We are a two-person start-up lending remote-visit robots to families and small clinics.
We need a small tracked rover that carries a smartphone, is driven over the internet, and has its own charging dock.

1. It carries one phone, 140 x 72 x 8 mm and up to 0.2 kg. The same holder takes phones 7.5 to 10 mm thick with a rear camera up to 2.5 mm proud. The phone charges through its USB-C port and is changed without tools.
2. The remote visitor tilts the phone from a level view to straight up, within 3 degrees at each end. It stays put without power.
3. Rover and phone fit a space 200 mm wide, 200 mm long and 240 mm high. Without the phone the rover weighs at most 0.9 kg.
4. It drives on hard indoor floors at 0.15 m/s or more, turns on the spot and crosses flat door strips up to 4 mm high.
5. It runs 3 hours per charge at about 7 W, phone included, from an 11.1 V supply.
6. The driver sees only the phone's picture, so the dock must accept a rover 35 mm off to either side. It recharges overnight from our 12.6 V, 1 A chargers (5.5 x 2.1 mm barrel plug).
7. The dock stands against a skirting board within 320 x 200 mm of floor, with no holes in the wall.
8. Users lift the rover with one hand by its upper part, not by the phone.
9. We need five a year, the first as soon as possible. What the first users teach us must go into the next unit. Repairs and battery changes use hand tools.

The maker is a prototype workshop with a lathe, mill, woodworking machines, several kinds of 3D printer, a laser cutter and an electronics bench. It can call on outside moulders, foundries, sheet-metal shops and board makers.

# The design

## What the brief asks of the machine

The estimate is 0.77 kg without the phone, so 0.97 kg with the heaviest one: 9.5 N on the floor, 4.8 N per track. Four cases size the parts:

- **Turning on the spot.** With 82.5 mm of track on the floor and friction of 0.5, the scrub moment is 0.5 x 9.5 x 0.0825 / 4 = 0.10 N m. Over 127 mm between tracks that is 0.8 N each.
- **A 4 mm strip.** The track's front has a radius of 32 mm. Half the weight needs 4.75 x tan 29° = 2.6 N of push.
- **Lifting by one side.** The weight hangs 45 mm from the hand: 9.5 x 45 = 430 N mm, doubled for a jerk.
- **Energy.** 7 W x 3 h = 21 Wh.

## Main choices

| Question | Chosen | Rejected | Why |
|---|---|---|---|
| Track | printed links on steel pins | bought toothed belt | A belt grips better, but its stock length fixes the wheel spacing. A link can be replaced singly |
| Outer end of the sprocket | ball bearing in an outer plate | sprocket overhung on the motor | The track pulls 19 mm from the gearbox face. Overhung, its small bush takes the whole load and the moment |
| Tilt | a geared stepper at each side | one stepper and a pivot | One has the torque, but the far side then needs its own pin and bearing |
| Battery | between the tracks, under the deck | on the deck | On top it takes the main board's place under the swinging phone |
| Dock guides | splayed tubes | parallel rails at catching width | Rails wide enough for a 35 mm error leave that error at the contacts, which are only 28 mm apart |

## Two track units joined by a deck

Each side is a complete unit on a 3 mm frame: motor, wheels, track, outer plate and tilt stepper. The frames stand 87 mm apart and screw to the deck. The sprockets are at the front, where the motors lie back to back; the cells fill the rear.

The frame's tower puts the tilt axis 138 mm above the floor. With the phone upright, its plug then hangs at about 62 mm, 6 mm above the main board's connectors.

Below the stepper, the tower is weakest at its sill. There, two struts 29.6 mm wide in all and 3 mm thick carry the jerked lift at 860 / (29.6 x 9 / 6) = 19 MPa. PETG loaded along its layers breaks at about 45 MPa, so the frames are printed flat. The sum leaves out the windows' sharp corners, which need a radius.

## Tracks and their drive

Twenty-three links of 15 mm pitch run round a 12-tooth sprocket and a plain idler. One turn is 180 mm; at 129 rpm, before load, that is 0.39 m/s.

| Axis | Needs | Has |
|---|---|---|
| Each sprocket | 0.8 N x 29 mm = 0.023 N m turning; 0.038 N m on the strip | 0.053 N m rated, 0.12 peak |
| Tilt | 0.2 kg x 9.81 x 5.4 mm = 0.011 N m, for a 10 mm phone | 2 x 0.034 N m |

The sprocket's far end runs on a 4 mm pin in a 624 bearing, so the motor's bush carries about 44 per cent of the wheel load. The idler turns on two 624s. Its M4 axle slides 1 mm forward to close the track and 3 mm back to tension it.

Skids on the outer plate sit 1.0 mm inside both runs. A door strip presses the track onto them before it reaches the plate, whose edge is 2.7 mm above the floor.

## Holding and tilting the phone

The phone lies on two 3 mm ribs, which leave room for its camera. Two sprung clips and a rubber band hold it. Its centre is close to the tilt axis, so little torque is needed and gear friction should hold it unpowered.

Lugs on the cradle meet the ends of recesses in the towers, 1 and 91 degrees back from upright. The steppers find their zero against the upright stop, so no sensor is needed.

## A dock that forgives the driver

The tubes' tips are open to 125 mm each side of centre; the rover's plates reach 82 mm. That catches an error of 43 mm. The straight roots narrow it to 7.5 mm, which the 20 mm wide contact leaves cover.

The plank's nose stops the hull while the tracks are still 13 mm from the wood, so they can't climb it. Mounting tape holds the plank to the skirting board.

## Materials and processes for five a year

No piece waits for a mould or die, and a changed file changes the next unit.

| Pieces | Material | Process and what it asks |
|---|---|---|
| Frames, deck, tray, outer plates | PETG | Filament printed, each with a flat face on the bed |
| Links, sprockets, idlers | PETG | Printed; pin holes drilled, bearing seats and stub holes reamed in jigs |
| Cradle, phone clips, cell clamp, dock rail | PETG | Printed; the clips on their side, so that the tongues bend along the layers |
| Idler sleeves and spacers | aluminium 6061-T6 | Turned, since they take the axle's clamping force |
| Main and charge boards | FR4 | Etched and soldered |
| Dock plank | pine | Sawn, then cut and drilled in one set-up |
| Guide tubes | PVC | Conduit, bent warm |
| Dock contacts | phosphor bronze | Laser cut, two bends |

Bought: N20 gear motors, 28BYJ-48 steppers, 624 bearings, three 18650 cells, self-adhesive insulating paper, the converter, stepper-driver and protection modules, keyed connectors, pins and screws.

## Power and wiring

Three 2.5 Ah cells in series give 11.1 V and 27.8 Wh. A converter makes 5 V for the phone, steppers and logic. A TB6612FNG MOSFET bridge drives the motors. An ESP8266 is to take the driver's commands from the internet; this isn't shown yet, and its software must be written and tried. Both steppers share one driver through a taped splice at the tail. They face each other, so the left one has two wires exchanged.

The phone's lead runs in a groove of the cradle's right wall, makes a free loop beside the axis and clips to the right tower. The pack's leads go round the deck's rear edge, never through it.

## Assembly and service

1. Build both track units on their frames.
2. Load the tray with cells, clamp, switch and charge board, stick the insulating paper over the cells' rear ends, and bolt the tray under the deck.
3. Fit the boards and screw on the left unit.
4. Slide the cradle onto the left stepper's shaft, bring up the right unit, and tighten both set screws.
5. Plug in the leads and fit the phone.

Two screws and the axle nut free an outer plate. For a new battery, pull its plug, cut the splice's tie, peel off the protection module and undo two screws from below. The pack then slides out at the tail.

## Check against the brief

1. **Phone:** met for size, thickness, camera (3 mm of room) and USB-C charging; plug and band come off by hand. The clips' grip on a 10 mm phone over months is to be tested.
2. **Tilt:** met, 1 to 91 degrees. Holding without power is to be tested.
3. **Size:** met. 177 mm over the idler axles, about 174 mm with the coil of spare wire at the tail, 211 mm high with the phone upright. **Mass:** about 0.77 kg by estimate; to be weighed.
4. **Speed:** met by calculation, to be tested. The motors are geared 100:1, for 150 rpm at 12 V, and with the MOSFET bridge only about 0.8 V is lost on the way to them. At 11.1 V that gives 10.3 / 12 x 150 = 129 rpm, or 0.39 m/s before load. A nearly empty pack at 9 V gives 8.2 / 12 x 150 = 102 rpm, or 0.31 m/s before load. A load of three tenths of the 12 V stall takes off 45 rpm at any voltage, which leaves about 0.17 m/s. Motors geared 150:1 behind an L293D would reach only about 0.16 m/s before load at 9 V. That leaves 6 per cent for the load, too little for motors that would run at a fifth of their stall current. The faster gears cost torque, but 0.08 x 100 / 150 = 0.053 N m rated still covers the strip's 0.038. **Turning and strips:** the torque suffices; the grip of hard plastic links is to be tested. About 20 mm of track between each skid end and wheel axis has no backing. How far a strip lifts it there must be worked out, and the skids lengthened if the plate would touch.
5. **Run time:** 27.8 / 7 = 4.0 h with full cells. The charging diode keeps them from filling, but 80 per cent, an assumed figure, still gives 3.2 h. That is too close to show 3 h. To be tested; if it falls short, 18650 cells of higher capacity or a diode with less drop must go in.
6. **Docking:** 43 mm caught. The treads stand 3 mm ahead of the plates and might mount a tube, so this is to be tested. **Charging:** at full draw 0.37 A is left for the cells, about 7 h plus the final taper; to be tested.
7. **Dock:** met, 280 x 180 mm, taped.
8. **Lifting:** held below the steppers, the towers bear 19 of about 45 MPa, but their strength isn't shown until the windows' corners are rounded and the stress there is worked out. A grip round the tilt axis, where holes and recesses thin them, and the feet with their inserts are to be tested.
9. **Five a year:** met, with no moulds or dies, only simple jigs; repairs take hand tools, with a soldering iron for the steppers' splice and other soldered leads.

A resettable fuse in the front link lies in any short across the whole pack, but at bare rear ends a hairpin poked in at the tail could still short a single cell past that fuse and start a fire. Two layers of insulating paper, 0.5 mm in all, therefore cover the rear ends. One is slit for the leads from above and the other from below, so that each closes the other's slits. The paper slides out with the pack.

I accept these trade-offs, except the second, which stays open:

- The outer plates' low edges will rub on carpet.
- There is no stop button, and the main switch can't be reached in the dock. A stop within reach there must be added before release.
- Nothing measures wheel travel; the driver steers by eye.

design.py (build123d, millimetres) builds the pieces and their assembly, and ends with product, the parts list, where each made piece names the folder of its shop programs. Its other words: bodies: what moves as one, the first standing still; joins: how the copies of a body hold; joints: a tree, each at 0 in the pose drawn; flexible: thin and springy; stops: copies that meet at the end of a range; couples: gears, screws, belts and cables; rolls: how it runs on the floor; cables: drawn only; order: each copy with the way it comes from, and how far; show: about six seconds of the product at work; along: threaded on before the wire is fixed; beside: lies by the product; prop: only held or worked on; in_place: wound, tied or threaded where it sits; yearly: how many are made in a year; spec: the ratings, loads, sizes and flows of such a product; drives: what moves each axis; tools: tool points with their payload. Part 1 of 3:

FILE: design.py
"""Tracked telepresence rover, standing in its charging dock.

X runs across the rover, Y forward into the dock, Z up. Two steppers tilt the
phone cradle; the two grey tubes are the dock's guide rails.
"""
from math import asin, atan2, cos, degrees, radians, sin, tan

from build123d import *


# Track
PITCH, TEETH, LINKS = 15, 12, 23
TRACK_X, TRACK_W = 63.5, 31
KNUCKLE_R, TONGUE_W, HINGE_GAP, SIDE_GAP, TREAD_EDGE = 3, 18.5, 0.6, 0.35, 0.6
PIN_BOSS_D, PIN_BOSS_H = 4, 0.4
POCKET_W, TREAD_T = 13, 2  # pocket for the sprocket's tooth
PIN_D, PIN_L, PIN_KNURL_L, PIN_RUN_D = 2, 30, 5, 2.2  # the knurl stands 0.15 over the ears' bore
TONGUE_HOLE_Y = (PITCH - PIN_RUN_D + PIN_D) / 2  # set in by the pin's play, so that a pulled track has the sprocket's pitch
PITCH_R = PITCH / 2 / sin(radians(180 / TEETH))
PHASE = degrees(asin(PITCH / 4 / PITCH_R))  # both runs lie level
CENTRES = (LINKS - TEETH) * PITCH / 2
REAR_Y = -40
FRONT_Y = REAR_Y + CENTRES
AXLE_Z = PITCH_R * cos(radians(PHASE)) + KNUCKLE_R

# Wheels
DRUM_R = PITCH_R * cos(radians(180 / TEETH)) - KNUCKLE_R
WHEEL_W, RIM_T, SPOKE_T, SPOKES, HUB_D = 27, 2, 2, 6, 18
TOOTH_H, TOOTH_W, SEAT_R = 3.7, 12, 3.2
SPROCKET_X, NOSE_D, NOSE_H = 48.5, 6.5, 0.5
SET_SCREW_Z, SET_SCREW_L, SET_NUT_R = 3.3, 6, 3.2
STUB_D, STUB_L, STUB_HOLE_D, STUB_DEPTH = 4, 16, 3.97, 11
BEARING_D, BEARING_W, BEARING_BORE, SHOULDER_D = 13, 5, 4, 11  # 624
INNER_RING_D, TIGHT_SEAT_D, SLIP_SEAT_D, SEAT_FLOAT = 6.9, 12.97, 13.03, 0.25  # the ring that turns is tight, the one that stands slips
SLEEVE_D, SLEEVE_BORE, SLEEVE_EDGE = 6.5, 4.2, 0.2
SLEEVE_L = WHEEL_W - 2 * BEARING_W
FLANGE_D, FLANGE_T = 10, 2.25
AXLE_L, AXLE_HEAD_FLATS, AXLE_HEAD_H, AXLE_BOSS_D = 45, 7, 2.8, 14
EASE, TAKE_UP = 1, 3  # the idler's axle slides forward to close the track, and back to tension it; its nut clamps it
AXLE_SLOT_Y, AXLE_TRAVEL = REAR_Y + (EASE - TAKE_UP) / 2, EASE + TAKE_UP

# Side frames, as (y, z), their feet as (x, y)
FRAME_X, FRAME_T, FRAME_R = 43.5, 3, 28.5
FRAME_OUT = FRAME_X + FRAME_T
SILL_Z = AXLE_Z + FRAME_R
TOWER = [(-51, 52), (-20, 131), (-17, 145), (-10, 151), (0, 151), (6, 144), (53, 52)]
LOWER_WINDOW = [(-30, SILL_Z), (37, SILL_Z), (22, 85), (-21, 85)]
UPPER_WINDOW = [(-15, 98), (16, 98), (6, 115), (-8, 115)]
LEAD_CLIP_ZS, LEAD_CLIP_L, LEAD_CLIP_LIP, LEAD_CLIP_FLOOR = (104, 84), 6, 1.6, 0.8  # hold the phone's lead on the tower's front edge
FOOT_T, FOOT_X, FOOT_SCREW_X, FOOT_SCREW_Y = 4, 31, 35, 50
REAR_FOOT = [(FRAME_X, -58), (FOOT_X, -58), (FOOT_X, -44), (37, -44), (FRAME_X, -35)]
FRONT_FOOT = [(FRAME_X, 43.5), (FOOT_X, 43.5), (FOOT_X, 55), (36, 55), (FRAME_X, 60)]

# Outer plates
PLATE_X, PLATE_T, PLATE_R = 80, 2, 29
POST_Y, POST_SPAN, POST_D, WEB_T, TENON_L, TENON_H = 0, 30, 10, 3, 14, 2.5
SKID_L, SKID_T, SKID_RAMP, SKID_REACH = 42, 3, (2, 5), DRUM_R - 0.3  # back both runs of the track between the wheels
POST_SINK_D, POST_SINK = 6.2, 3.5  # for the screws' heads
UPPER_POST_Z, LOWER_POST_Z = AXLE_Z + POST_SPAN / 2, AXLE_Z - POST_SPAN / 2
BOSS_X = SPROCKET_X + WHEEL_W + NOSE_H
SPACER_L = (PLATE_X - FRAME_OUT - WHEEL_W) / 2
IDLER_X = FRAME_OUT + SPACER_L

# N20 gear motor
N20_W, N20_H, N20_GEARBOX, N20_L = 12, 10, 9, 24
N20_SHAFT_D, N20_SHAFT_L, N20_FLAT, N20_BUSH_D, N20_HOLES = 3, 10, 1, 4, 9
N20_RECESS = 1.2
N20_X = FRAME_X + N20_RECESS

# Deck and battery tray
DECK_W, DECK_REAR, DECK_FRONT, DECK_Z, DECK_T = 78, -62, 57, 38, 4
DECK_TOP = DECK_Z + DECK_T
SLOT_L, SLOT_W, SLOT_PITCH, SLOTS, SLOTS_Y = 48, 8, 16.5, 7, -5
TRAY_W, TRAY_Z, TRAY_T, TAIL_Y, TAIL_NOTCH_Y, TAIL_TIP = 81, 6, 2.5, -67.5, -54, 2
TRAY_TOP = TRAY_Z + TRAY_T
TIE_X, TIE_Y, TIE_POST_D, TIE_L, TIE_HEAD_D = 35.5, 32, 7.5, 45, 6.7
NOSE_WALL_W, NOSE_WALL_T = 44, 2.5
SWITCH_Z, SWITCH_CUT = 19.5, (12.9, 19.2)  # rocker switch, 19 x 13 cut-out
WELL_W, WELL_DEPTH, WELL_TOP, WELL_WALL = 16.5, 7, 31.5, 2  # keeps the rocker 2 mm behind the nose
SWITCH_Y = DECK_FRONT - WELL_DEPTH
CELL_D, CELL_L, CELL_PITCH, CELL_REAR = 18.4, 65, 18.6, -59  # 18650
CELL_Z, BAY_D = TRAY_TOP + CELL_D / 2, 19
CLAMP_Y, CLAMP_W, CLAMP_X, CLAMP_Z, CLAMP_H, PAD_T = -41, 10, 33, 28, 4, 1.5
CLAMP_SCREW_L, CLAMP_SINK = 25, 1
LUG_L, LUG_W, LUG_TOP = 9.5, 10, 22  # braces a side frame
NTC_Y, NTC_SIZE = -51, (3, 4, 1.5)
LINK_STRAP, LINK_FUSE = (24, 4, 0.15), (12, 5.5, 1)  # nickel strap and its fuse, across two cells' front ends
END_PAPER_T, LEAD_HOLE_D = 0.5, 1.8
REAR_LEADS = [(-1, -1), (0, 1), (1, -1), (1, 1.5)]  # the leads on the cells' rear ends, as (column, height over the cell's axis)
SADDLE_YS, SADDLE_T, SADDLE_H = (-22, -4), 4, 4

# Boards
PCB_T, BOARD_CORNER_R, BOARD_HOLE_D, BOARD_M3_D = 1.6, 1.5, 2.7, 3.2
MAIN_SIZE, MAIN_Y, MAIN_HOLES, STANDOFF_H, STANDOFF_D = 67, 9, 59, 3, 5.5
MAIN_Z = DECK_TOP + STANDOFF_H
MAIN_TOP = MAIN_Z + PCB_T
CHARGE_W, CHARGE_H, CHARGE_Z = 74, 20, 40.5
CONTACT_X, CONTACT_Z = 14, 34.5
GRID, GRID_COLUMNS, GRID_ROWS, GRID_V, GRID_HOLE = 2.54, 22, 3, 5.3, 1
CHARGE_PAD_X, CHARGE_PAD_V = 31, 7.5
DRIVER_AT, BUCK_AT, BMS_AT = (12, -40.5), (-20.5, -41), (0, -63)
MODULE_T, DRIVER_SOCKET_AT, BMS_SIZE = 1.2, (6.5, 4), (50, 13)
BUCK_PADS = {"IN+": (6, 9), "IN-": (-6.5, 9), "OUT+": (6, -9.5), "OUT-": (-6.5, -9.5)}
RELAY_SIZE, CHARGE_RELAY_AT, STEPPER_RELAY_AT = (10.2, 14.8, 11.8), (-14, 4.5), (-18, -20)  # HJR-4102, from the board's middle
JST = {  # pitch, length beyond the outer pins, width, height, the middle's offset from the pins, height with the plug in
    "XH": (2.5, 4.9, 5.75, 7, 0.525, 9.8),
    "PH": (2, 3.9, 4.5, 6, 0.55, 8),
}
JST_WALL, JST_FLOOR, JST_KEY, JST_GRIP = 0.7, 1.5, 1, 0.02
SOCKETS = {  # series, ways, place from the board's middle, turn; only the two motors' plugs fit each other's socket
    "Battery": ("XH", 2, (29.8, 1.5), -90),
    "Switch": ("XH", 3, (29.8, -16.5), -90),
    "Charge": ("PH", 3, (-2.6, 19.8), 0),
    "Converter": ("PH", 4, (27.5, 9), 180),
    "Left motor": ("PH", 2, (-17.8, 19.8), 0),
    "Right motor": ("PH", 2, (-10.7, 19.8), 0),
    "Stepper": ("PH", 6, (18.8, 30.3), 0),
}
DRIVER_INPUTS, DRIVER_SUPPLY, DRIVER_PIN_H = [(-9.5, 8.5 - k * GRID) for k in range(7)], [(-3, -13.6), (-3 - GRID, -13.6)], 6
BMS_PADS = {"B+": (-16, 4.5), "B2": (3, 4.5), "B1": (9, -4), "B-": (21, -4.5), "P+": (22, 4), "P-": (14, -4.5), "T1": (-4.5, 4.5), "T2": (-10, 4.5)}
SPLICE_AT, SPLICE_SIZE, SPLICE_R = (-10, -70), (26, 12, 8), 3
SHELF_RAKE, ANCHOR_W, ANCHOR_ROOF, STRAP_W, STRAP_T, STRAP_Z = 3, 12, 1.5, 2.5, 1, 45.25  # shelf under the protection module; anchor and cable tie for the splice
SPLICE_Z, SPLICE_REAR = STRAP_Z + ANCHOR_ROOF, SPLICE_AT[1] - SPLICE_SIZE[1] / 2

# 28BYJ-48 stepper
CAN_D, CAN_L, SHAFT_OFFSET, EAR_SPAN, EAR_W, EAR_T, EAR_HOLE = 28, 19, 8, 35, 7, 0.8, 4.2
STEP_BOSS_D, STEP_BOSS_H, STEP_SHAFT_D, STEP_SHAFT_L, STEP_FLATS, STEP_FLATS_L = 9, 1.5, 5, 10, 3, 6
COVER_W, COVER_REACH, COVER_L = 14.6, 17, 16.5
STEPPER_LEAN = 5

# Phone cradle
TILT_Y, TILT_Z, LEAN = -4, 138, 28
TILT_RANGE = [1 - LEAN, 91 - LEAN]  # upright to flat, between stops; the steppers find their zero by running against the first
CRADLE_W, CRADLE_UP, CRADLE_DOWN, CRADLE_BACK, CRADLE_T = 84, 66, 70, 6.5, 3
CRADLE_WALL, CRADLE_FRONT, LEDGE_T, PORT_W = 5.5, 4, 3, 16
PHONE_W, PHONE_L, PHONE_T = 72, 140, 8
RIB_X, RIB_W, RIB_H, RIB_TOP, RIB_RAMP = 24, 3, 3, 22, 8  # the phone lies on two ribs, with room for its rear camera above them
PHONE_BACK = CRADLE_T + RIB_H - CRADLE_BACK
PHONE_FACE = PHONE_BACK + PHONE_T
PHONE_FOOT = LEDGE_T - CRADLE_DOWN
CHEEK_X, CHEEK_L, CHEEK_TOP, GRIP_X, GRIP_NUT_Y = 43, 16, 10.5, 39.75, 4  # a set screw in a trapped nut on each shaft's flat
STOP_X, STOP_W, STOP_FOOT, STOP_BAY_R, STOP_BAY_DEPTH = 45, 5, 6.5, 6.6, 2  # a lug on each cheek swings in a bay of the tower
CLIP_AT, CLIP_L, CLIP_T, CLIP_LIP = 51, 11, 1.5, 10
CLIP_GAP, TONGUE_Z, TONGUE_TIP, TONGUE_PRESS = 11, 17, 3, 0.8  # a springy tongue takes phones from 7.2 to 10.5 thick
BAND_AT, BAND_W, BAND_T = -56, 2.5, 0.8
USB_SHELL, USB_HEAD, USB_BOOT_D, USB_BOOT_X, USB_BOOT_DROP = (8.3, 2.5, 6.5), (12, 6.5, 8.5), 4.5, 16, 6.2  # USB-C, angled to the side
LEAD_D, LEAD_GROOVE_TOP = 2.4, -24  # the phone's lead lies in a groove of the right wall
LEAD_X = (CRADLE_W - CRADLE_WALL) / 2
LEAD_BEND_R = 7.5  # the groove turns toward the plug, so that the lead hangs no lower than the plug and clears the battery's leads
LEAD_BEND_X, LEAD_BEND_Z = LEAD_X - LEAD_BEND_R, PHONE_FOOT - USB_BOOT_DROP + LEAD_BEND_R

# Dock
PLANK_L, PLANK_T, PLANK_BACK, GROOVE_DEPTH = 216, 15, 146, 3
BUFFER_W, BUFFER_EDGE, SHOULDER_Y, SHOULDER_R = 60, 3, 88, 10  # the plank's nose stops the rover's hull while the tracks are still free
PLANK_W = PLANK_BACK - DECK_FRONT
DOCK_TAPE = (200, 1, 12)  # sticks the plank to the skirting board
TUBE_D, TUBE_WALL, TUBE_X, TUBE_BEND, TUBE_BEND_R = 16, 1.5, 97.5, 27, 80
TUBE_ROOT, TUBE_TIP, TUBE_SCREW_Y, TUBE_HOLE_D = 83, 63, 130, 4
TUBE_Z = PLANK_T - GROOVE_DEPTH + TUBE_D / 2
TUBE_SPLAY = TUBE_BEND_R * (1 - cos(radians(TUBE_BEND))) + TUBE_TIP * sin(radians(TUBE_BEND))
TUBE_ROLL = degrees(asin((PLANK_T - GROOVE_DEPTH) / TUBE_SPLAY))  # the tip rests on the floor
RAIL_L, RAIL_W, RAIL_T, RAIL_SCREW_X, RAIL_SCREW_Y = 178, 5, 3.5, 30, 132
JACK_X, JACK_Y, JACK_Z, JACK_WALL, GUSSET_L, GUSSET_H = -56, 139, 31, 4, 14, 9
LEAF_W, LEAF_T, LEAF_R, LEAF_RISE, LEAF_TOP, LEAF_HEEL, LEAF_CORNER_R = 20, 0.25, 1.5, 45, 43, 112, 3  # wider than the rover's play between the tubes
LEAF_SCREW_YS, LEAF_SET = (92, 106), 6  # the docked rover bends each leaf back by so many degrees

# Holes for fasteners
M3_CLEAR, M4_CLEAR, M16_CLEAR, INSERT_D, INSERT_L = 3.4, 4.3, 1.9, 4, 4
PILOT_22, WOOD_PILOT_29, WOOD_PILOT_35 = 1.8, 2, 2.5
NUT_TRAP = (2.6, 5.7)  # for an ISO 4032 M3 nut
M3_NUT_H, BRIDGE_STEP = 2.4, 0.3
CSK_D, DOME_H, SPRING_WASHER_T = 5.5, 6, 0.8
LEAD_IN = 0.4
LEAF_Y = DECK_FRONT + PCB_T + DOME_H

BOTTOM = (Align.CENTER, Align.CENTER, Align.MIN)
TOP = (Align.CENTER, Align.CENTER, Align.MAX)
SIDES = (-1, 1)  # left, right


def stepper_place(side):
    """The stepper's flange on the outside of a tower, shaft inward, lead cover to the rear."""
    return Pos(side * FRAME_OUT, TILT_Y, TILT_Z) * Rot(-STEPPER_LEAN, 0, 0) * Rot(0, -side * 90, 0)


_, EAR_Y, EAR_Z = (stepper_place(1) * Pos(-EAR_SPAN / 2, -SHAFT_OFFSET)).position


def on_axle(side, x, y, z=AXLE_Z):
    """A place on an axis across the rover, with its z pointing outward."""
    return Pos(side * x, y, z) * Rot(0, side * 90, 0)


def front_edge(z):
    """A place on the towers' front edge, as (y, z): its x points out of the edge, its y up along it."""
    (y0, z0), (y1, z1) = TOWER[-2:]
    return Pos(y0 + (y1 - y0) * (z - z0) / (z1 - z0), z) * Rot(0, 0, degrees(atan2(y1 - y0, z0 - z1)))


def socket_place(name):
    _, _, (u, v), turn = SOCKETS[name]
    return Pos(u, MAIN_Y + v, MAIN_TOP) * Rot(0, 0, turn)


def pin_points():
    """The (y, z) of a track's pins: rearward along the top run, round the idler, forward along the floor."""
    turn = [radians(PHASE + k * 360 / TEETH) for k in range(TEETH // 2 + 1)]
    rear = [(REAR_Y - PITCH_R * sin(a), AXLE_Z + PITCH_R * cos(a)) for a in turn]
    front = [(FRONT_Y + PITCH_R * sin(a), AXLE_Z + PITCH_R * cos(a)) for a in reversed(turn)]
    lower = [(rear[-1][0] + k * PITCH, rear[-1][1]) for k in range(1, round((front[0][0] - rear[-1][0]) / PITCH))]
    upper = [(front[-1][0] - k * PITCH, front[-1][1]) for k in range(1, round((front[-1][0] - rear[0][0]) / PITCH))]
    return upper + rear + lower + front


def link_places(side):
    """The right track lies tongue forward on its top run, the left one tongue to the rear."""
    pins = pin_points()
    return [
        Pos(side * TRACK_X, (a[0] + b[0]) / 2, (a[1] + b[1]) / 2) * Rot(degrees(atan2(a[1] - b[1], a[0] - b[0])), 0, 0) * Rot(0, 0, 90 - side * 90)
        for a, b in zip(pins, pins[1:] + pins[:1])
    ]


# ---------------------------------------------------------------- running gear


def make_track_link():
    """Tread toward +z, tongue toward +y."""
    reach, body = PITCH / 2 + KNUCKLE_R, PITCH / 2 - KNUCKLE_R - HINGE_GAP
    bevel = KNUCKLE_R * sin(radians(45))
    with BuildPart() as link:
        with BuildSketch(Plane.YZ):
            SlotCenterToCenter(PITCH, 2 * KNUCKLE_R)
            Polygon((-PITCH / 2 - bevel, bevel), (PITCH / 2 + bevel, bevel), (PITCH / 2 + 2 * bevel - KNUCKLE_R, KNUCKLE_R), (-PITCH / 2 - 2 * bevel + KNUCKLE_R, KNUCKLE_R), align=None)
        extrude(amount=TRACK_W / 2, both=True)
        chamfer([edge for side in (0, -1) for edge in link.faces().sort_by(Axis.X)[side].edges()], TREAD_EDGE)
        with BuildSketch():
            with Locations((0, -(reach + body) / 2)):
                Rectangle(TONGUE_W + 2 * SIDE_GAP, reach - body)
            with Locations(*[(s * (TRACK_W + TONGUE_W) / 4, (reach + body) / 2) for s in SIDES]):
                Rectangle((TRACK_W - TONGUE_W) / 2, reach - body)
        extrude(amount=KNUCKLE_R, both=True, mode=Mode.SUBTRACT)
        with BuildSketch(Plane.YZ):
            Polygon((-body, -KNUCKLE_R), (PITCH / 2, -KNUCKLE_R), (PITCH / 2, KNUCKLE_R - TREAD_T), (-body, KNUCKLE_R - TREAD_T), align=None)
            with Locations((PITCH / 2, 0)):
                Circle(KNUCKLE_R, mode=Mode.SUBTRACT)
        extrude(amount=POCKET_W / 2, both=True, mode=Mode.SUBTRACT)
        with Locations(*[on_axle(s, TRACK_W / 2, -PITCH / 2, 0) for s in SIDES]):
            Cone(PIN_BOSS_D / 2, PIN_BOSS_D / 2 - PIN_BOSS_H, PIN_BOSS_H, align=BOTTOM)
        with BuildSketch(Plane.YZ):
            with Locations((TONGUE_HOLE_Y, 0)):
                Circle(PIN_RUN_D / 2)
            with Locations((-PITCH / 2, 0)):
                Circle(PIN_D / 2)
        extrude(amount=TRACK_W / 2 + PIN_BOSS_H, both=True, mode=Mode.SUBTRACT)
    return link.part


def wheel_section():
    with BuildSketch() as section:
        Circle(DRUM_R)
        Circle(DRUM_R - RIM_T, mode=Mode.SUBTRACT)
        with PolarLocations((DRUM_R - RIM_T / 2) / 2, SPOKES, start_angle=180 / SPOKES):
            Rectangle(DRUM_R - RIM_T / 2, SPOKE_T)
        Circle(HUB_D / 2)
    return section.sketch


def make_sprocket():
    """Motor side at z = 0; the set screw lies along +x."""
    mid, play = TRACK_X - SPROCKET_X, 0.15
    with BuildPart() as sprocket:
        with BuildSketch(Plane.XZ):
            Polygon((DRUM_R - RIM_T / 2, mid - TOOTH_W / 2), (DRUM_R, mid - TOOTH_W / 2), (DRUM_R + TOOTH_H, mid - TOOTH_W / 2 + TOOTH_H),
                    (DRUM_R + TOOTH_H, mid + TOOTH_W / 2 - TOOTH_H), (DRUM_R, mid + TOOTH_W / 2), (DRUM_R - RIM_T / 2, mid + TOOTH_W / 2), align=None)
        revolve()
        with PolarLocations(PITCH_R, TEETH):
            Cylinder(SEAT_R, WHEEL_W, align=BOTTOM, mode=Mode.SUBTRACT)
        extrude(wheel_section(), amount=WHEEL_W)
        Cylinder(NOSE_D / 2, WHEEL_W + NOSE_H, align=BOTTOM)
        with BuildSketch():  # D-bore for the N20's 3 mm shaft
            Circle((N20_SHAFT_D + play) / 2)
            with Locations((N20_FLAT + play / 2, 0)):
                Rectangle(N20_SHAFT_D, N20_SHAFT_D, align=(Align.MIN, Align.CENTER), mode=Mode.SUBTRACT)
        extrude(amount=N20_X + N20_SHAFT_L + 1 - SPROCKET_X, mode=Mode.SUBTRACT)
        with Locations((SET_NUT_R + M3_NUT_H - NUT_TRAP[0] / 2, 0)):
            Box(*NUT_TRAP, 2 * SET_SCREW_Z, align=BOTTOM, mode=Mode.SUBTRACT)
        with Locations(Plane.YZ.offset(N20_FLAT) * Pos(0, SET_SCREW_Z)):
            Cylinder(M3_CLEAR / 2, DRUM_R, align=BOTTOM, mode=Mode.SUBTRACT)
        with Locations((0, 0, WHEEL_W + NOSE_H)):
            CounterSinkHole(STUB_HOLE_D / 2, STUB_D / 2 + LEAD_IN, STUB_DEPTH, 90)
    return sprocket.part


def make_idler():
    with BuildPart() as idler:
        extrude(wheel_section(), amount=WHEEL_W)
        Hole(SHOULDER_D / 2)
        with Locations(Plane(origin=(0, 0, 0), z_dir=(0, 0, -1))):  # seats for 624 bearings
            CounterSinkHole(TIGHT_SEAT_D / 2, BEARING_D / 2 + LEAD_IN, BEARING_W, 90)
        with Locations(Plane.XY.offset(WHEEL_W)):  # deeper, so that the axle nut clamps the inner rings only
            CounterSinkHole(TIGHT_SEAT_D / 2, BEARING_D / 2 + LEAD_IN, BEARING_W + SEAT_FLOAT, 90)
    return idler.part


def make_idler_sleeve():
    with BuildPart() as sleeve:
        Cylinder(SLEEVE_D / 2, SLEEVE_L, align=BOTTOM)
        chamfer(sleeve.edges().filter_by(GeomType.CIRCLE), SLEEVE_EDGE)
        Hole(SLEEVE_BORE / 2)
    return sleeve.part


def make_idler_spacer():
    """The flange spreads the axle's clamping force on the plastic; the nose meets the inner ring."""
    with BuildPart() as spacer:
        Cylinder(FLANGE_D / 2, FLANGE_T, align=BOTTOM)
        chamfer(spacer.edges().filter_by(GeomType.CIRCLE), SLEEVE_EDGE)
        Cylinder(SLEEVE_D / 2, SPACER_L, align=BOTTOM)
        chamfer(spacer.edges().group_by(Axis.Z)[-1], SLEEVE_EDGE)
        Hole(SLEEVE_BORE / 2)
    return spacer.part


def make_outer_plate():
    """Outside face at z = 0, posts toward +z; y as in the rover."""
    face, (drop, ramp) = PLATE_X + PLATE_T, SKID_RAMP
    skid = [(SKID_REACH - SKID_T, SKID_L / 2), (SKID_REACH - drop, SKID_L / 2), (SKID_REACH, SKID_L / 2 - ramp)]
    with BuildPart() as plate:
        with BuildSketch():
            with Locations((0, (REAR_Y + FRONT_Y) / 2)):
                SlotCenterToCenter(CENTRES, 2 * PLATE_R, rotation=90)
            with Locations((0, AXLE_SLOT_Y)):
                SlotCenterToCenter(AXLE_TRAVEL, M4_CLEAR, rotation=90, mode=Mode.SUBTRACT)
        extrude(amount=PLATE_T)
        with BuildSketch():
            with Locations((0, POST_Y)):
                Rectangle(2 * SKID_REACH, WEB_T)
                for turn in (0, 180):
                    Polygon(*[(x, -y) for x, y in skid], *reversed(skid), align=None, rotation=turn)
                with GridLocations(POST_SPAN, 0, 2, 1):
                    Circle(POST_D / 2)
        extrude(amount=face - FRAME_OUT)
        with Locations((0, POST_Y, face - FRAME_OUT)):
            Box(TENON_L, WEB_T, TENON_H, align=BOTTOM)
        chamfer(plate.edges().group_by(Axis.Z)[-1], LEAD_IN)
        with Locations(Plane(origin=(0, POST_Y, 0), z_dir=(0, 0, -1), x_dir=(1, 0, 0))):
            with GridLocations(POST_SPAN, 0, 2, 1):
                CounterBoreHole(M3_CLEAR / 2, POST_SINK_D / 2, POST_SINK)
        with Locations((0, FRONT_Y)):
            Cylinder(HUB_D / 2, face - BOSS_X, align=BOTTOM)
            Hole(SHOULDER_D / 2)
        with Locations((0, FRONT_Y, face - BOSS_X)):  # seat for a 624 bearing
            CounterSinkHole(SLIP_SEAT_D / 2, BEARING_D / 2 + LEAD_IN, BEARING_W, 90)
    return plate.part


# ---------------------------------------------------------------- hull


def make_right_frame():
    inside, play, ends = Plane.YZ.offset(FRAME_X), 0.3, [LEAN + tilt for tilt in TILT_RANGE]
    with BuildPart() as frame:
        with BuildSketch(inside):
            Polygon(*reversed(TOWER), align=None)
            with Locations(((REAR_Y + FRONT_Y) / 2, AXLE_Z)):
                SlotCenterToCenter(CENTRES, 2 * FRAME_R)
            Polygon(*LOWER_WINDOW, align=None, mode=Mode.SUBTRACT)
            Polygon(*UPPER_WINDOW, align=None, mode=Mode.SUBTRACT)
            with Locations((TILT_Y, TILT_Z)):  # 28BYJ-48 boss
                Circle((STEP_BOSS_D + play) / 2, mode=Mode.SUBTRACT)
            with Locations((EAR_Y, EAR_Z), (POST_Y, LOWER_POST_Z)):
                Circle(M3_CLEAR / 2, mode=Mode.SUBTRACT)
            with Locations((POST_Y, UPPER_POST_Z)):
                Circle(INSERT_D / 2, mode=Mode.SUBTRACT)
            with Locations((POST_Y, AXLE_Z)):
                Rectangle(WEB_T + play, TENON_L + play, mode=Mode.SUBTRACT)
            with Locations((AXLE_SLOT_Y, AXLE_Z)):
                SlotCenterToCenter(AXLE_TRAVEL, M4_CLEAR, mode=Mode.SUBTRACT)
            with Locations(*map(front_edge, LEAD_CLIP_ZS)):
                Rectangle(2 * (LEAD_D + LEAD_CLIP_LIP), LEAD_CLIP_L)
            with Locations((FRONT_Y, AXLE_Z)):  # N20 bush and face screws
                Circle((N20_BUSH_D + play) / 2, mode=Mode.SUBTRACT)
                with GridLocations(N20_HOLES, 0, 2, 1):
                    Circle(M16_CLEAR / 2, mode=Mode.SUBTRACT)
        extrude(amount=FRAME_T)
        with Locations(inside * Pos(FRONT_Y, AXLE_Z)):
            Box(N20_W + play, N20_H + play, N20_RECESS, align=BOTTOM, mode=Mode.SUBTRACT)
        with BuildSketch(inside):
            with Locations(*map(front_edge, LEAD_CLIP_ZS)):
                Rectangle(LEAD_D, 2 * LEAD_CLIP_L, align=(Align.MIN, Align.CENTER))
        extrude(amount=FRAME_T - LEAD_CLIP_FLOOR, mode=Mode.SUBTRACT)
        with BuildSketch(inside):  # the bay's ends stop the cradle upright and flat
            with Locations((TILT_Y, TILT_Z)):
                Polygon((0, 0), *[(2 * CHEEK_TOP * cos(radians(a)), 2 * CHEEK_TOP * sin(radians(a))) for a in (ends[0], sum(ends) / 2, ends[1])], align=None)
                for angle in ends:
                    Rectangle(2 * CHEEK_TOP, STOP_W, rotation=angle, align=(Align.MIN, Align.CENTER))
                Circle(STOP_BAY_R, mode=Mode.SUBTRACT)
        extrude(amount=STOP_BAY_DEPTH, mode=Mode.SUBTRACT)
        with BuildSketch(inside):  # the idler axle's head slides in it and can't turn
            with Locations((AXLE_SLOT_Y, AXLE_Z)):
                SlotCenterToCenter(AXLE_TRAVEL, AXLE_BOSS_D)
                with GridLocations(AXLE_TRAVEL, 0, 2, 1):
                    RegularPolygon((AXLE_HEAD_FLATS + play) / 2, 6, major_radius=False, mode=Mode.SUBTRACT)
        extrude(amount=-AXLE_HEAD_H)
        with BuildSketch(Plane.XY.offset(DECK_TOP)):
            Polygon(*reversed(REAR_FOOT), align=None)
            Polygon(*reversed(FRONT_FOOT), align=None)
        extrude(amount=FOOT_T)
        with Locations(*[(FOOT_SCREW_X, s * FOOT_SCREW_Y, DECK_TOP + FOOT_T) for s in SIDES]):
            CounterSinkHole(M3_CLEAR / 2, CSK_D / 2, FOOT_T, 90)
    return frame.part


def make_left_frame():
    with BuildPart() as frame:
        add(make_right_frame())
        mirror(about=Plane.YZ, mode=Mode.REPLACE)
    return frame.part


def make_deck():
    """Underside at z = 0."""
    front, rear = BMS_AT[1] + BMS_SIZE[1] / 2, BMS_AT[1] - BMS_SIZE[1] / 2
    root, seat = SPLICE_AT[1], SPLICE_Z - DECK_Z
    with BuildPart() as deck:
        with BuildSketch():
            with Locations((0, (DECK_REAR + DECK_FRONT) / 2)):
                RectangleRounded(DECK_W, DECK_FRONT - DECK_REAR, 1)
            with Locations((0, SLOTS_Y)):
                with GridLocations(0, SLOT_PITCH, 1, SLOTS):
                    RectangleRounded(SLOT_L, SLOT_W, 1, mode=Mode.SUBTRACT)
            with GridLocations(2 * TIE_X, 2 * TIE_Y, 2, 2):
                Circle(M3_CLEAR / 2, mode=Mode.SUBTRACT)
            with GridLocations(2 * FOOT_SCREW_X, 2 * FOOT_SCREW_Y, 2, 2):
                Circle(INSERT_D / 2, mode=Mode.SUBTRACT)
        extrude(amount=DECK_T)
        with BuildSketch(Plane.YZ):  # shelf under the whole protection module
            Polygon((front, 0), (front, DECK_T), (rear, DECK_T), (rear + SHELF_RAKE, 0), align=None)
        extrude(amount=BMS_SIZE[0] / 2, both=True)
        with BuildSketch(Plane.YZ.offset(SPLICE_AT[0])):  # anchor for the steppers' harness
            Polygon((DECK_REAR, 0), (DECK_REAR, DECK_T), (root, DECK_T), (root, seat), (SPLICE_REAR, seat), (SPLICE_REAR, seat - ANCHOR_ROOF), (root, 0), align=None)
        extrude(amount=ANCHOR_W / 2, both=True)
        with Locations((SPLICE_AT[0], root, STRAP_Z - DECK_Z)):
            Box(STRAP_W + 0.5, SPLICE_SIZE[1], STRAP_T + 0.25, align=TOP, mode=Mode.SUBTRACT)
        with Locations((0, MAIN_Y, DECK_T + STANDOFF_H)):
            with GridLocations(MAIN_HOLES, MAIN_HOLES, 2, 2):
                Cylinder(STANDOFF_D / 2, STANDOFF_H, align=TOP)
                Hole(PILOT_22 / 2)
    return deck.part


def make_battery_tray():
    half, pack = TRAY_W / 2, 3 * CELL_PITCH
    with BuildPart() as tray:
        with BuildSketch(Plane.XY.offset(TRAY_Z)):
            with BuildLine():
                Polyline((half - TAIL_TIP, TAIL_Y), (half, TAIL_Y), (half, DECK_FRONT), (-half, DECK_FRONT), (-half, TAIL_Y), (TAIL_TIP - half, TAIL_Y))
                ThreePointArc((TAIL_TIP - half, TAIL_Y), (0, TAIL_NOTCH_Y), (half - TAIL_TIP, TAIL_Y))
            make_face()
        extrude(amount=TRAY_T)
        with Locations(*[(0, y, TRAY_TOP) for y in (*SADDLE_YS, CLAMP_Y)]):
            Box(pack, SADDLE_T, SADDLE_H, align=BOTTOM)
        with BuildSketch(Plane.XZ):  # bays for 18650 cells
            with Locations((0, TRAY_TOP + BAY_D / 2)):
                with GridLocations(CELL_PITCH, 0, 3, 1):
                    Circle(BAY_D / 2)
        extrude(amount=CELL_L, both=True, mode=Mode.SUBTRACT)
        with Locations((0, CELL_REAR + CELL_L + SADDLE_T, TRAY_TOP)):  # stop ahead of the cells' leads
            Box(pack, SADDLE_T / 2, SADDLE_H, align=BOTTOM)
        with Locations((0, 0, TRAY_TOP)):
            with GridLocations(2 * TIE_X, 2 * TIE_Y, 2, 2):
                Cylinder(TIE_POST_D / 2, DECK_Z - TRAY_TOP, align=BOTTOM)
        with Locations(Plane(origin=(0, 0, TRAY_Z), z_dir=(0, 0, -1), x_dir=(1, 0, 0))):
            with GridLocations(2 * TIE_X, 2 * TIE_Y, 2, 2):
                CounterSinkHole(M3_CLEAR / 2, TIE_HEAD_D / 2, counter_sink_angle=90)
        with Locations(*[(s * CLAMP_X, CLAMP_Y, CLAMP_Z) for s in SIDES]):
            Cylinder(TIE_POST_D / 2, CLAMP_Z - TRAY_TOP, align=TOP)
        with Locations(*[Pos(s * CLAMP_X, CLAMP_Y, TRAY_Z + CLAMP_SINK) * FLIP for s in SIDES]):
            CounterSinkHole(M3_CLEAR / 2, TIE_HEAD_D / 2, CLAMP_Z - TRAY_Z, 90)
        with Locations(*[(s * (FRAME_X - LUG_L / 2), POST_Y, TRAY_Z) for s in SIDES]):
            Box(LUG_L, LUG_W, LUG_TOP - TRAY_Z, align=BOTTOM)
        with Locations(*[on_axle(s, FRAME_X, POST_Y, LOWER_POST_Z) for s in SIDES]):
            Cylinder(INSERT_D / 2, INSERT_L + 2.5, align=TOP, mode=Mode.SUBTRACT)
        with BuildSketch(Plane.XZ.offset(-DECK_FRONT)):
            with Locations((0, (TRAY_TOP + DECK_Z) / 2)):
                Rectangle(NOSE_WALL_W, DECK_Z - TRAY_TOP)
            with Locations(*[(s * CONTACT_X, CONTACT_Z) for s in SIDES]):
                Circle(M3_CLEAR / 2, mode=Mode.SUBTRACT)
        extrude(amount=NOSE_WALL_T)
        with Locations((0, DECK_FRONT, TRAY_TOP)):
            Box(WELL_W + 2 * WELL_WALL, WELL_DEPTH + NOSE_WALL_T, WELL_TOP - TRAY_TOP, align=(Align.CENTER, Align.MAX, Align.MIN))
            Box(WELL_W, WELL_DEPTH, WELL_TOP - TRAY_TOP, align=(Align.CENTER, Align.MAX, Align.MIN), mode=Mode.SUBTRACT)
        with BuildSketch(Plane.XZ.offset(-SWITCH_Y)):
            with Locations((0, SWITCH_Z)):
                Rectangle(*SWITCH_CUT)
        extrude(amount=NOSE_WALL_T, mode=Mode.SUBTRACT)
    return tray.part


def make_cell_clamp():
    """The pack is one unit: cells, link fuse, insulating paper, thermistor, protection module and plug. No lead of it passes through the deck.
    With the plug pulled, the splice's tie cut, the module peeled off and the clamp's screws undone from below, it slides out at the tail."""
    with BuildPart() as clamp:
        with BuildSketch(Plane.XY.offset(CLAMP_Z)):
            SlotCenterToCenter(2 * CLAMP_X, CLAMP_W)
            with GridLocations(2 * CLAMP_X, 0, 2, 1):
                Circle(INSERT_D / 2, mode=Mode.SUBTRACT)
        extrude(amount=CLAMP_H)
    return clamp.part


def make_cell_pad():
    """Double-sided foam tape under the clamp, drawn free: the cells squeeze it by a quarter."""
    with BuildPart() as pad:
        Box(3 * CELL_PITCH, CLAMP_W, PAD_T, align=TOP)
    return pad.part


def make_link_fuse():
    """Lies on the cells' ends with z = 0. Every short across the whole pack runs through it."""
    with BuildPart() as fuse:
        Box(*LINK_STRAP, align=BOTTOM)
        Box(*LINK_FUSE, align=BOTTOM)
    return fuse.part


def make_end_paper():
    """Two layers of insulating paper over the cells' rear ends, which lie at z = 0. Drawn flat and without the slits that let it pass the soldered leads:
    one layer is slit from above, the other from below."""
    with BuildPart() as paper:
        with BuildSketch():
            SlotCenterToCenter(2 * CELL_PITCH, CELL_D)
            with Locations(*[(column * CELL_PITCH, up) for column, up in REAR_LEADS]):
                Circle(LEAD_HOLE_D / 2, mode=Mode.SUBTRACT)
        extrude(amount=END_PAPER_T)
    return paper.part


def make_thermistor():
    """The bead in its dab of glue on the middle cell; origin on the cell's top."""
    with BuildPart() as bead:
        Box(*NTC_SIZE[:2], 2 * NTC_SIZE[2])
        with Locations(Pos(0, 0, -CELL_D / 2) * FORWARD):
            Cylinder(CELL_D / 2, CELL_L, mode=Mode.SUBTRACT)
    return bead.part


# ---------------------------------------------------------------- cradle (origin on the tilt axis, z along the phone)


def make_cradle():
    """Clamped to both stepper shafts, it ties the towers' tops together."""
    play, side, inner, floor = 0.2, CRADLE_W / 2, CRADLE_W / 2 - CRADLE_WALL, CRADLE_T - CRADLE_BACK
    ramp = GRIP_NUT_Y + M3_NUT_H - NUT_TRAP[0]
    with BuildPart() as cradle:
        with Locations((0, -CRADLE_BACK, -CRADLE_DOWN)):
            Box(CRADLE_W, CRADLE_BACK + CRADLE_FRONT, CRADLE_UP + CRADLE_DOWN, align=(Align.CENTER, Align.MIN, Align.MIN))
        with Locations((0, floor, PHONE_FOOT)):
            Box(2 * inner, PHONE_T, PHONE_L, align=(Align.CENTER, Align.MIN, Align.MIN), mode=Mode.SUBTRACT)
            Box(PORT_W, PHONE_T, LEDGE_T, align=(Align.CENTER, Align.MIN, Align.MAX), mode=Mode.SUBTRACT)  # for the phone's plug
        with BuildSketch(*[Plane.YZ.offset(s * RIB_X) for s in SIDES]):
            Polygon((floor, PHONE_FOOT), (PHONE_BACK, PHONE_FOOT), (PHONE_BACK, RIB_TOP), (floor, RIB_TOP + RIB_RAMP), align=None)
        extrude(amount=RIB_W / 2, both=True)
        with BuildSketch():  # cheeks
            Polygon((inner, 0), (side, 0), (side, ramp), (CHEEK_X, ramp + CHEEK_X - side), (CHEEK_X, CHEEK_TOP), (inner, CHEEK_TOP), align=None)
            mirror(about=Plane.YZ)
        extrude(amount=CHEEK_L / 2, both=True)
        with BuildSketch():  # stop lugs
            Polygon((CHEEK_X, STOP_FOOT), (STOP_X, STOP_FOOT + STOP_X - CHEEK_X), (STOP_X, CHEEK_TOP), (CHEEK_X, CHEEK_TOP), align=None)
            mirror(about=Plane.YZ)
        extrude(amount=STOP_W / 2, both=True)
        with BuildSketch(Plane.YZ):  # 28BYJ-48 shaft, 5 mm with flats 3 mm across; the set screw draws the rear flat onto its seat
            Circle((STEP_SHAFT_D + play) / 2)
            with Locations((play / 2, 0)):
                Rectangle(STEP_FLATS + play, 2 * STEP_SHAFT_D, mode=Mode.INTERSECT)
            with Locations((ramp, 0)):
                Rectangle(*NUT_TRAP, align=(Align.MIN, Align.CENTER))
        extrude(amount=CHEEK_X, both=True, mode=Mode.SUBTRACT)
        with Locations(*[Pos(s * GRIP_X, 0, 0) * FORWARD for s in SIDES]):
            Cylinder(M3_CLEAR / 2, CHEEK_TOP, align=BOTTOM, mode=Mode.SUBTRACT)
            with Locations((0, 0, GRIP_NUT_Y + M3_NUT_H)):  # two steps, so that the roof over the nut prints as straight bridges
                Box(M3_CLEAR, NUT_TRAP[1], BRIDGE_STEP, align=BOTTOM, mode=Mode.SUBTRACT)
                Box(M3_CLEAR, M3_CLEAR, 2 * BRIDGE_STEP, align=BOTTOM, mode=Mode.SUBTRACT)
        with BuildSketch(Plane.XZ.offset(-CRADLE_FRONT)):  # groove for the phone's lead
            with Locations((LEAD_BEND_X, LEAD_BEND_Z)):
                Circle(LEAD_BEND_R + LEAD_D / 2)
                Circle(LEAD_BEND_R - LEAD_D / 2, mode=Mode.SUBTRACT)
                Rectangle(2 * LEAD_BEND_R, 2 * LEAD_BEND_R, align=(Align.MIN, Align.MAX), mode=Mode.INTERSECT)
            with Locations((LEAD_X, LEAD_BEND_Z)):
                Rectangle(LEAD_D, LEAD_GROOVE_TOP - LEAD_BEND_Z, align=(Align.CENTER, Align.MIN))
        extrude(amount=LEAD_D, mode=Mode.SUBTRACT)
    return cradle.part


def make_right_phone_clip():
    """The leg lies on the cradle's side, with a rib on the wall's edge, and the lip over the phone. The tongue is drawn free: the phone lifts it."""
    side, lip, nose = CRADLE_W / 2, PHONE_BACK + CLIP_GAP, PHONE_FACE - TONGUE_PRESS
    under = [(lip, CLIP_AT - CLIP_L / 2), (nose, TONGUE_Z), (nose + TONGUE_TIP / 3, TONGUE_Z - TONGUE_TIP)]
    with BuildPart() as clip:
        with BuildSketch(Plane.XY.offset(CLIP_AT)) as section:
            Polygon((side, CRADLE_FRONT), (side, -CRADLE_BACK), (side + CLIP_T, -CRADLE_BACK), (side + CLIP_T, lip + CLIP_T), (side - CLIP_LIP, lip + CLIP_T),
                    (side - CLIP_LIP, lip), (side, lip), (side, CRADLE_FRONT + CLIP_T), (side - CLIP_T, CRADLE_FRONT + CLIP_T), (side - CLIP_T, CRADLE_FRONT), align=None)
            chamfer(section.vertices().group_by(Axis.X)[-1].sort_by(Axis.Y)[0], CLIP_T / 2)
        extrude(amount=CLIP_L / 2, both=True)
        with BuildSketch(Plane.YZ.offset(side + CLIP_T)):
            Polygon(*under, *[(y + CLIP_T, z) for y, z in reversed(under)], align=None)
        extrude(amount=-CLIP_T - CLIP_LIP)
    return clip.part


def make_left_phone_clip():
    with BuildPart() as clip:
        add(make_right_phone_clip())
        mirror(about=Plane.YZ, mode=Mode.REPLACE)
    return clip.part


def make_rubber_band():
    """As stretched round the cradle and over the phone's face."""
    half = [(CRADLE_W / 2, -CRADLE_BACK), (CRADLE_W / 2, CRADLE_FRONT), (PHONE_W / 2, PHONE_FACE)]
    outline = [*half, *[(-x, y) for x, y in reversed(half)]]
    with BuildPart() as band:
        with BuildSketch():
            Polygon(*outline, align=None)
            offset(amount=BAND_T)
            Polygon(*outline, align=None, mode=Mode.SUBTRACT)
        extrude(amount=BAND_W / 2, both=True)
    return band.part


def make_phone():
    """Back on z = 0, screen up."""
    with BuildPart() as phone:
        with BuildSketch():
            RectangleRounded(PHONE_W, PHONE_L, 9)
        extrude(amount=PHONE_T)
        fillet(phone.edges().filter_by(Plane.XY), 1.5)
        with BuildSketch(Plane.XY.offset(PHONE_T)):
            Rectangle(PHONE_W - 10, PHONE_L - 28)
            with Locations((0, PHONE_L / 2 - 7)):
                Circle(2)
        extrude(amount=-0.2, mode=Mode.SUBTRACT)
        with BuildSketch(Plane(origin=(0, -PHONE_L / 2, PHONE_T / 2), x_dir=(1, 0, 0), z_dir=(0, 1, 0))):  # USB-C
            SlotOverall(*USB_SHELL[:2])
        extrude(amount=USB_SHELL[2], mode=Mode.SUBTRACT)
    return phone.part


def make_phone_plug():
    """Origin in the mouth of the phone's port; the lead leaves along +x."""
    with BuildPart() as plug:
        with BuildSketch():
            RectangleRounded(*USB_HEAD[:2], 2)
        extrude(amount=-USB_HEAD[2])
        with BuildSketch():
            SlotOverall(*USB_SHELL[:2])
        extrude(amount=USB_SHELL[2])
        with Locations(Pos(0, 0, -USB_BOOT_DROP) * Rot(0, 90, 0)):
            Cylinder(USB_BOOT_D / 2, USB_BOOT_X, align=BOTTOM)
    return plug.part


# ---------------------------------------------------------------- boards


def make_main_board():
    with BuildPart() as board:
        with BuildSketch():
            RectangleRounded(MAIN_SIZE, MAIN_SIZE, BOARD_CORNER_R)
            with GridLocations(MAIN_HOLES, MAIN_HOLES, 2, 2):
                Circle(BOARD_HOLE_D / 2, mode=Mode.SUBTRACT)
        extrude(amount=PCB_T)
    return board.part


def make_charge_board():
    with BuildPart() as board:
        with BuildSketch():
            RectangleRounded(CHARGE_W, CHARGE_H, BOARD_CORNER_R)
            with Locations(*[(s * CONTACT_X, CONTACT_Z - CHARGE_Z) for s in SIDES]):
                Circle(BOARD_M3_D / 2, mode=Mode.SUBTRACT)
            with Locations((0, GRID_V)):
                with GridLocations(GRID, GRID, GRID_COLUMNS, GRID_ROWS):
                    Circle(GRID_HOLE / 2, mode=Mode.SUBTRACT)
        extrude(amount=PCB_T)
    return board.part


def module(size, blocks, holes=(), corner=1):
    """A bought module: its laminate and the parts on it, each (x, y, length, width, height)."""
    with BuildPart() as unit:
        with BuildSketch():
            RectangleRounded(*size, corner)
            if holes:
                with GridLocations(*holes, 2, 2):
                    Circle(1.4, mode=Mode.SUBTRACT)
        extrude(amount=MODULE_T)
        for x, y, *block in blocks:
            with Locations((x, y, MODULE_T)):
                Box(*block, align=BOTTOM)
    return unit.part


def make_driver_module():
    resistors = [(5.5 + k * GRID, -10, 1.8, 4, 1.8) for k in range(4)]
    lamps = [(12.5, 8 - k * 4, 3, 3, 4.5) for k in range(4)]
    pins = [(*at, 0.7, 0.7, DRIVER_PIN_H) for at in DRIVER_INPUTS + DRIVER_SUPPLY]
    return module((31, 30), resistors + lamps + pins, holes=(26, 25.5))


def make_driver_chip():
    """ULN2003 in its DIP-16 socket."""
    with BuildPart() as chip:
        Box(10, 20.3, 3, align=BOTTOM)
        Box(6.4, 19.3, 7, align=BOTTOM)
        with GridLocations(7.62, GRID, 2, 8):
            Box(1.3, 1.2, 5.5, align=BOTTOM)
    return chip.part


def make_driver_socket():
    """JST XH, five ways, with the harness's plug in it."""
    with BuildPart() as socket:
        Box(5.8, 14.9, 7, align=BOTTOM)
        Box(4.1, 13.2, 9, align=BOTTOM)
    return socket.part


def make_buck_module():
    return module((17, 22), [(3, -3, 4, 5, 1.5), (5.5, 5, 3, 3.5, 1.5), (-2, -4, 2.6, 4.3, 2), (-6, -5.5, 1.6, 3.2, 1.4), *[(*at, 3.5, 2, 0.5) for at in BUCK_PADS.values()]])


def make_buck_coil():
    with BuildPart() as coil:
        with BuildSketch():
            RectangleRounded(7, 7, 1)
        extrude(amount=3)
    return coil.part


def make_protection_module():
    return module(BMS_SIZE, [(9.5, 2, 5, 4, 1.5), (16, 2, 5, 4, 1.5), *[(*at, 3.5, 2.5, 0.5) for at in BMS_PADS.values()]], corner=3)


def make_relay():
    with BuildPart() as relay:
        Box(*RELAY_SIZE, align=BOTTOM)
        fillet(relay.edges().filter_by(Axis.Z) + relay.edges().group_by(Axis.Z)[-1], 0.4)
        with Locations((0, -RELAY_SIZE[1] / 2, RELAY_SIZE[2])):  # sealing notch
            Box(2.5, 2.4, 0.8, align=TOP, mode=Mode.SUBTRACT)
    return relay.part


def make_splice():
    with BuildPart() as splice:
        Box(*SPLICE_SIZE, align=BOTTOM)
        fillet(splice.edges(), SPLICE_R)
    return splice.part


def make_splice_tie():
    """As drawn tight round the splice and through the deck's anchor; y and z as in the rover."""
    front, top = SPLICE_REAR + SPLICE_SIZE[1], SPLICE_Z + SPLICE_SIZE[2]
    with BuildSketch() as bundle:
        Polygon((SPLICE_REAR, STRAP_Z), (SPLICE_AT[1], STRAP_Z), (front, SPLICE_Z), (front, top), (SPLICE_REAR, top), align=None)
        fillet(bundle.vertices().group_by(Axis.Y)[-1], SPLICE_R)
    with BuildPart() as tie:
        with BuildSketch(Plane.YZ):
            offset(bundle.sketch, amount=STRAP_T)
            add(bundle.sketch, mode=Mode.SUBTRACT)
        extrude(amount=STRAP_W / 2, both=True)
        with Locations((0, front, SPLICE_Z + STRAP_T)):  # head
            Box(4.5, 3.5, 4, align=(Align.CENTER, Align.MIN, Align.MIN))
    return tie.part


def plug_section(series, count, tight=0):
    """Across a JST plug, with the two ribs that key it; its contacts lie along x."""
    pitch, beyond, width, _, middle, _ = JST[series]
    with BuildSketch() as section:
        with Locations((0, -middle)):
            Rectangle((count - 1) * pitch + beyond - 2 * JST_WALL + tight, width - 2 * JST_WALL + tight)
        with Locations(*[(s * (count - 1) * pitch / 2, width / 2 - middle) for s in SIDES]):
            Rectangle(JST_KEY, 2 * JST_WALL, align=(Align.CENTER, Align.MAX))
    return section.sketch


def jst_socket(series, count):
    pitch, beyond, width, height, middle, _ = JST[series]
    with BuildPart() as socket:
        with Locations((0, -middle)):
            Box((count - 1) * pitch + beyond, width, height, align=BOTTOM)
        extrude(Pos(0, 0, JST_FLOOR) * plug_section(series, count), amount=height, mode=Mode.SUBTRACT)
    return socket.part


def jst_plug(series, count):
    """As it sits in its socket."""
    pitch, beyond, width, _, middle, mated = JST[series]
    with BuildPart() as plug:
        extrude(Pos(0, 0, JST_FLOOR) * plug_section(series, count, JST_GRIP), amount=mated - JST_FLOOR)
        with Locations((0, -middle, mated)):  # grip
            Box((count - 1) * pitch + beyond, width - 2 * JST_WALL, JST_WALL, align=TOP)
    return plug.part


# ---------------------------------------------------------------- dock


def make_dock_plank():
    """Underside at z = 0; y as in the product."""
    with BuildPart() as plank:
        with BuildSketch() as outline:
            with Locations((0, PLANK_BACK)):
                Rectangle(PLANK_L, PLANK_BACK - SHOULDER_Y, align=(Align.CENTER, Align.MAX))
                Rectangle(BUFFER_W, PLANK_W, align=(Align.CENTER, Align.MAX))
            fillet(outline.vertices().group_by(Axis.Y)[1].sort_by(Axis.X)[1:3], SHOULDER_R)
            chamfer(outline.vertices().group_by(Axis.Y)[0], BUFFER_EDGE)
        extrude(amount=PLANK_T)
        with BuildSketch(Plane.XZ.offset(-PLANK_BACK)):
            with Locations(*[(s * TUBE_X, TUBE_Z) for s in SIDES]):
                Circle(TUBE_D / 2)
        extrude(amount=PLANK_W, mode=Mode.SUBTRACT)
        for d, places in plank_pilots():
            with Locations(*places):
                Hole(d / 2)
    return plank.part


def make_dock_tape():
    with BuildPart() as tape:
        Box(*DOCK_TAPE, align=(Align.CENTER, Align.MIN, Align.CENTER))
    return tape.part


def plank_pilots():
    return [
        (WOOD_PILOT_35, [(s * TUBE_X, TUBE_SCREW_Y) for s in SIDES]),
        (WOOD_PILOT_29, [(s * RAIL_SCREW_X, RAIL_SCREW_Y) for s in SIDES] + [(s * CONTACT_X, y) for s in SIDES for y in LEAF_SCREW_YS]),
    ]

def guide_tube(side):
    """Root at the origin, running toward -y; the bend turns outward and down."""
    outward = Vector(side * cos(radians(TUBE_ROLL)), 0, -sin(radians(TUBE_ROLL)))
    flat = Plane(origin=(0, 0, 0), x_dir=(0, -1, 0), z_dir=Vector(0, -1, 0).cross(outward))
    with BuildPart() as tube:
        with BuildLine(flat) as path:
            Line((0, 0), (TUBE_ROOT, 0))
            bend = CenterArc((TUBE_ROOT, TUBE_BEND_R), TUBE_BEND_R, -90, TUBE_BEND)
            PolarLine(bend @ 1, TUBE_TIP, TUBE_BEND)
        with BuildSketch(Plane.XZ):
            Circle(TUBE_D / 2)
            Circle(TUBE_D / 2 - TUBE_WALL, mode=Mode.SUBTRACT)
        sweep(path=path.line)
        with Locations((0, TUBE_SCREW_Y - PLANK_BACK)):
            Hole(TUBE_HOLE_D / 2)
    return tube.part


def make_left_guide_tube():
    return guide_tube(-1)


def make_right_guide_tube():
    return guide_tube(1)


def make_dock_rail():
    """Underside at z = 0: the strip along the plank's back edge, with the bracket for the charger's socket."""
    lug = 2 * (PLANK_BACK - JACK_Y)
    with BuildPart() as rail:
        with BuildSketch():
            with Locations((0, PLANK_BACK - RAIL_W / 2)):
                Rectangle(RAIL_L, RAIL_W)
            with Locations(*[(s * RAIL_SCREW_X, (RAIL_SCREW_Y + PLANK_BACK - RAIL_W) / 2) for s in SIDES]):
                SlotCenterToCenter(PLANK_BACK - RAIL_W - RAIL_SCREW_Y, 2 * RAIL_W - 1, rotation=90)
            with Locations((JACK_X, JACK_Y)):
                Rectangle(-JACK_X - RAIL_SCREW_X, lug, align=(Align.MIN, Align.CENTER))
            with Locations(*[(s * RAIL_SCREW_X, RAIL_SCREW_Y) for s in SIDES]):
                Circle(M3_CLEAR / 2, mode=Mode.SUBTRACT)
        extrude(amount=RAIL_T)
        with BuildSketch(Plane.YZ.offset(JACK_X)):
            with Locations((JACK_Y, JACK_Z - PLANK_T)):
                Rectangle(lug, JACK_Z - PLANK_T, align=(Align.CENTER, Align.MAX))
                Circle(lug / 2)
                Circle(8.2 / 2, mode=Mode.SUBTRACT)  # M8 panel socket
        extrude(amount=JACK_WALL)
        with BuildSketch(Plane.XZ.offset(-JACK_Y)):
            Polygon((JACK_X + JACK_WALL, RAIL_T), (JACK_X + JACK_WALL + GUSSET_L, RAIL_T), (JACK_X + JACK_WALL, GUSSET_H), align=None)
        extrude(amount=lug / 2, both=True)
    return rail.part


def leaf_knees():
    """The contact's underside, as (y, z): heel, foot bend, pad bend, top."""
    pad_z = CONTACT_Z - 6
    return [(LEAF_HEEL, PLANK_T), (LEAF_Y + (pad_z - PLANK_T) / tan(radians(LEAF_RISE)), PLANK_T), (LEAF_Y, pad_z), (LEAF_Y, LEAF_TOP)]


def make_dock_contact():
    under = leaf_knees()
    shift = LEAF_T * tan(radians(LEAF_RISE / 2))
    upper = [(under[0][0], PLANK_T + LEAF_T), (under[1][0] + shift, PLANK_T + LEAF_T), (LEAF_Y + LEAF_T, under[2][1] + shift), (LEAF_Y + LEAF_T, LEAF_TOP)]
    with BuildPart() as leaf:
        with BuildSketch(Plane.YZ):
            with BuildLine():
                FilletPolyline(*under, radius=LEAF_R + LEAF_T)
                FilletPolyline(*upper, radius=LEAF_R)
                Line(under[0], upper[0])
                Line(under[-1], upper[-1])
            make_face()
        extrude(amount=LEAF_W / 2, both=True)
        fillet(leaf.edges().filter_by(Axis.Y).group_by(Axis.Z)[-1], LEAF_CORNER_R)
        with Locations(*[(0, y, PLANK_T) for y in LEAF_SCREW_YS]):
            Hole(BOARD_M3_D / 2)
    return leaf.part


# ---------------------------------------------------------------- bought units and standard parts


def make_stepper_can():
    """28BYJ-48: flange face at z = 0, shaft axis on z, ears along x."""
    with BuildPart() as can:
        with Locations((0, -SHAFT_OFFSET)):
            Cylinder(CAN_D / 2, CAN_L, align=TOP)
        fillet(can.edges().group_by(Axis.Z)[0], 1.2)
        with BuildSketch():
            with Locations((0, -SHAFT_OFFSET)):
                SlotCenterToCenter(EAR_SPAN, EAR_W)
                with GridLocations(EAR_SPAN, 0, 2, 1):
                    Circle(EAR_HOLE / 2, mode=Mode.SUBTRACT)
        extrude(amount=-EAR_T)
        with Locations((0, -SHAFT_OFFSET)):
            with PolarLocations(CAN_D / 2, 4, start_angle=45):  # staking notches
                Box(1.6, 2.5, 1.2, align=TOP, mode=Mode.SUBTRACT)
        Cylinder(STEP_BOSS_D / 2, STEP_BOSS_H, align=BOTTOM)
        with Locations((0, 0, STEP_BOSS_H)):
            Hole(STEP_SHAFT_D / 2 + 0.03, 6)
    return can.part


def make_stepper_cover():
    with BuildPart() as cover:
        with BuildSketch(Plane.XY.offset(-EAR_T)):
            with Locations((0, -SHAFT_OFFSET)):
                Rectangle(COVER_W, COVER_REACH, align=(Align.CENTER, Align.MAX))
                Circle(CAN_D / 2, mode=Mode.SUBTRACT)
        extrude(amount=-COVER_L)
        with BuildSketch(Plane.XY.offset(-EAR_T - COVER_L)):
            with Locations((0, -SHAFT_OFFSET)):
                Rectangle(COVER_W + 3, CAN_D / 2, align=(Align.CENTER, Align.MAX))
                Circle(CAN_D / 2, mode=Mode.SUBTRACT)
        extrude(amount=COVER_L - 3.5)
    return cover.part


def make_stepper_shaft():
    with BuildPart() as shaft:
        with Locations((0, 0, STEP_SHAFT_L)):
            Cylinder(STEP_SHAFT_D / 2, STEP_SHAFT_L + 4.5, align=TOP)
            chamfer(shaft.edges().group_by(Axis.Z)[-1], LEAD_IN)
            with GridLocations(0, STEP_FLATS + 2, 1, 2):
                Box(STEP_SHAFT_D, 2, STEP_FLATS_L, align=TOP, mode=Mode.SUBTRACT)
    return shaft.part


def make_gear_motor():
    """N20: gearbox face at z = 0, the 12 mm side along y."""
    with BuildPart() as motor:
        Box(N20_H, N20_W, N20_GEARBOX, align=TOP)
        with Locations((0, 0, -3.6), (0, 0, -6.4)):  # the gears show between the plates
            with GridLocations(N20_H, 0, 2, 1):
                Box(2, N20_W, 1.8, mode=Mode.SUBTRACT)
        with BuildSketch(Plane.XY.offset(-N20_GEARBOX)):
            Circle(N20_W / 2)
            Rectangle(N20_H, N20_W, mode=Mode.INTERSECT)
        extrude(amount=N20_GEARBOX - N20_L)
        with Locations((0, 0, -N20_L)):
            with GridLocations(0, 8, 1, 2):  # solder tags
                Box(1.5, 0.4, 2, align=TOP)
        Cylinder(N20_BUSH_D / 2, 0.7, align=BOTTOM)
        with Locations((0, 0, 0.7)):
            Hole(N20_SHAFT_D / 2 + 0.03, 4.7)
        with GridLocations(0, N20_HOLES, 1, 2):
            Hole(1.6 / 2, 3)
    return motor.part
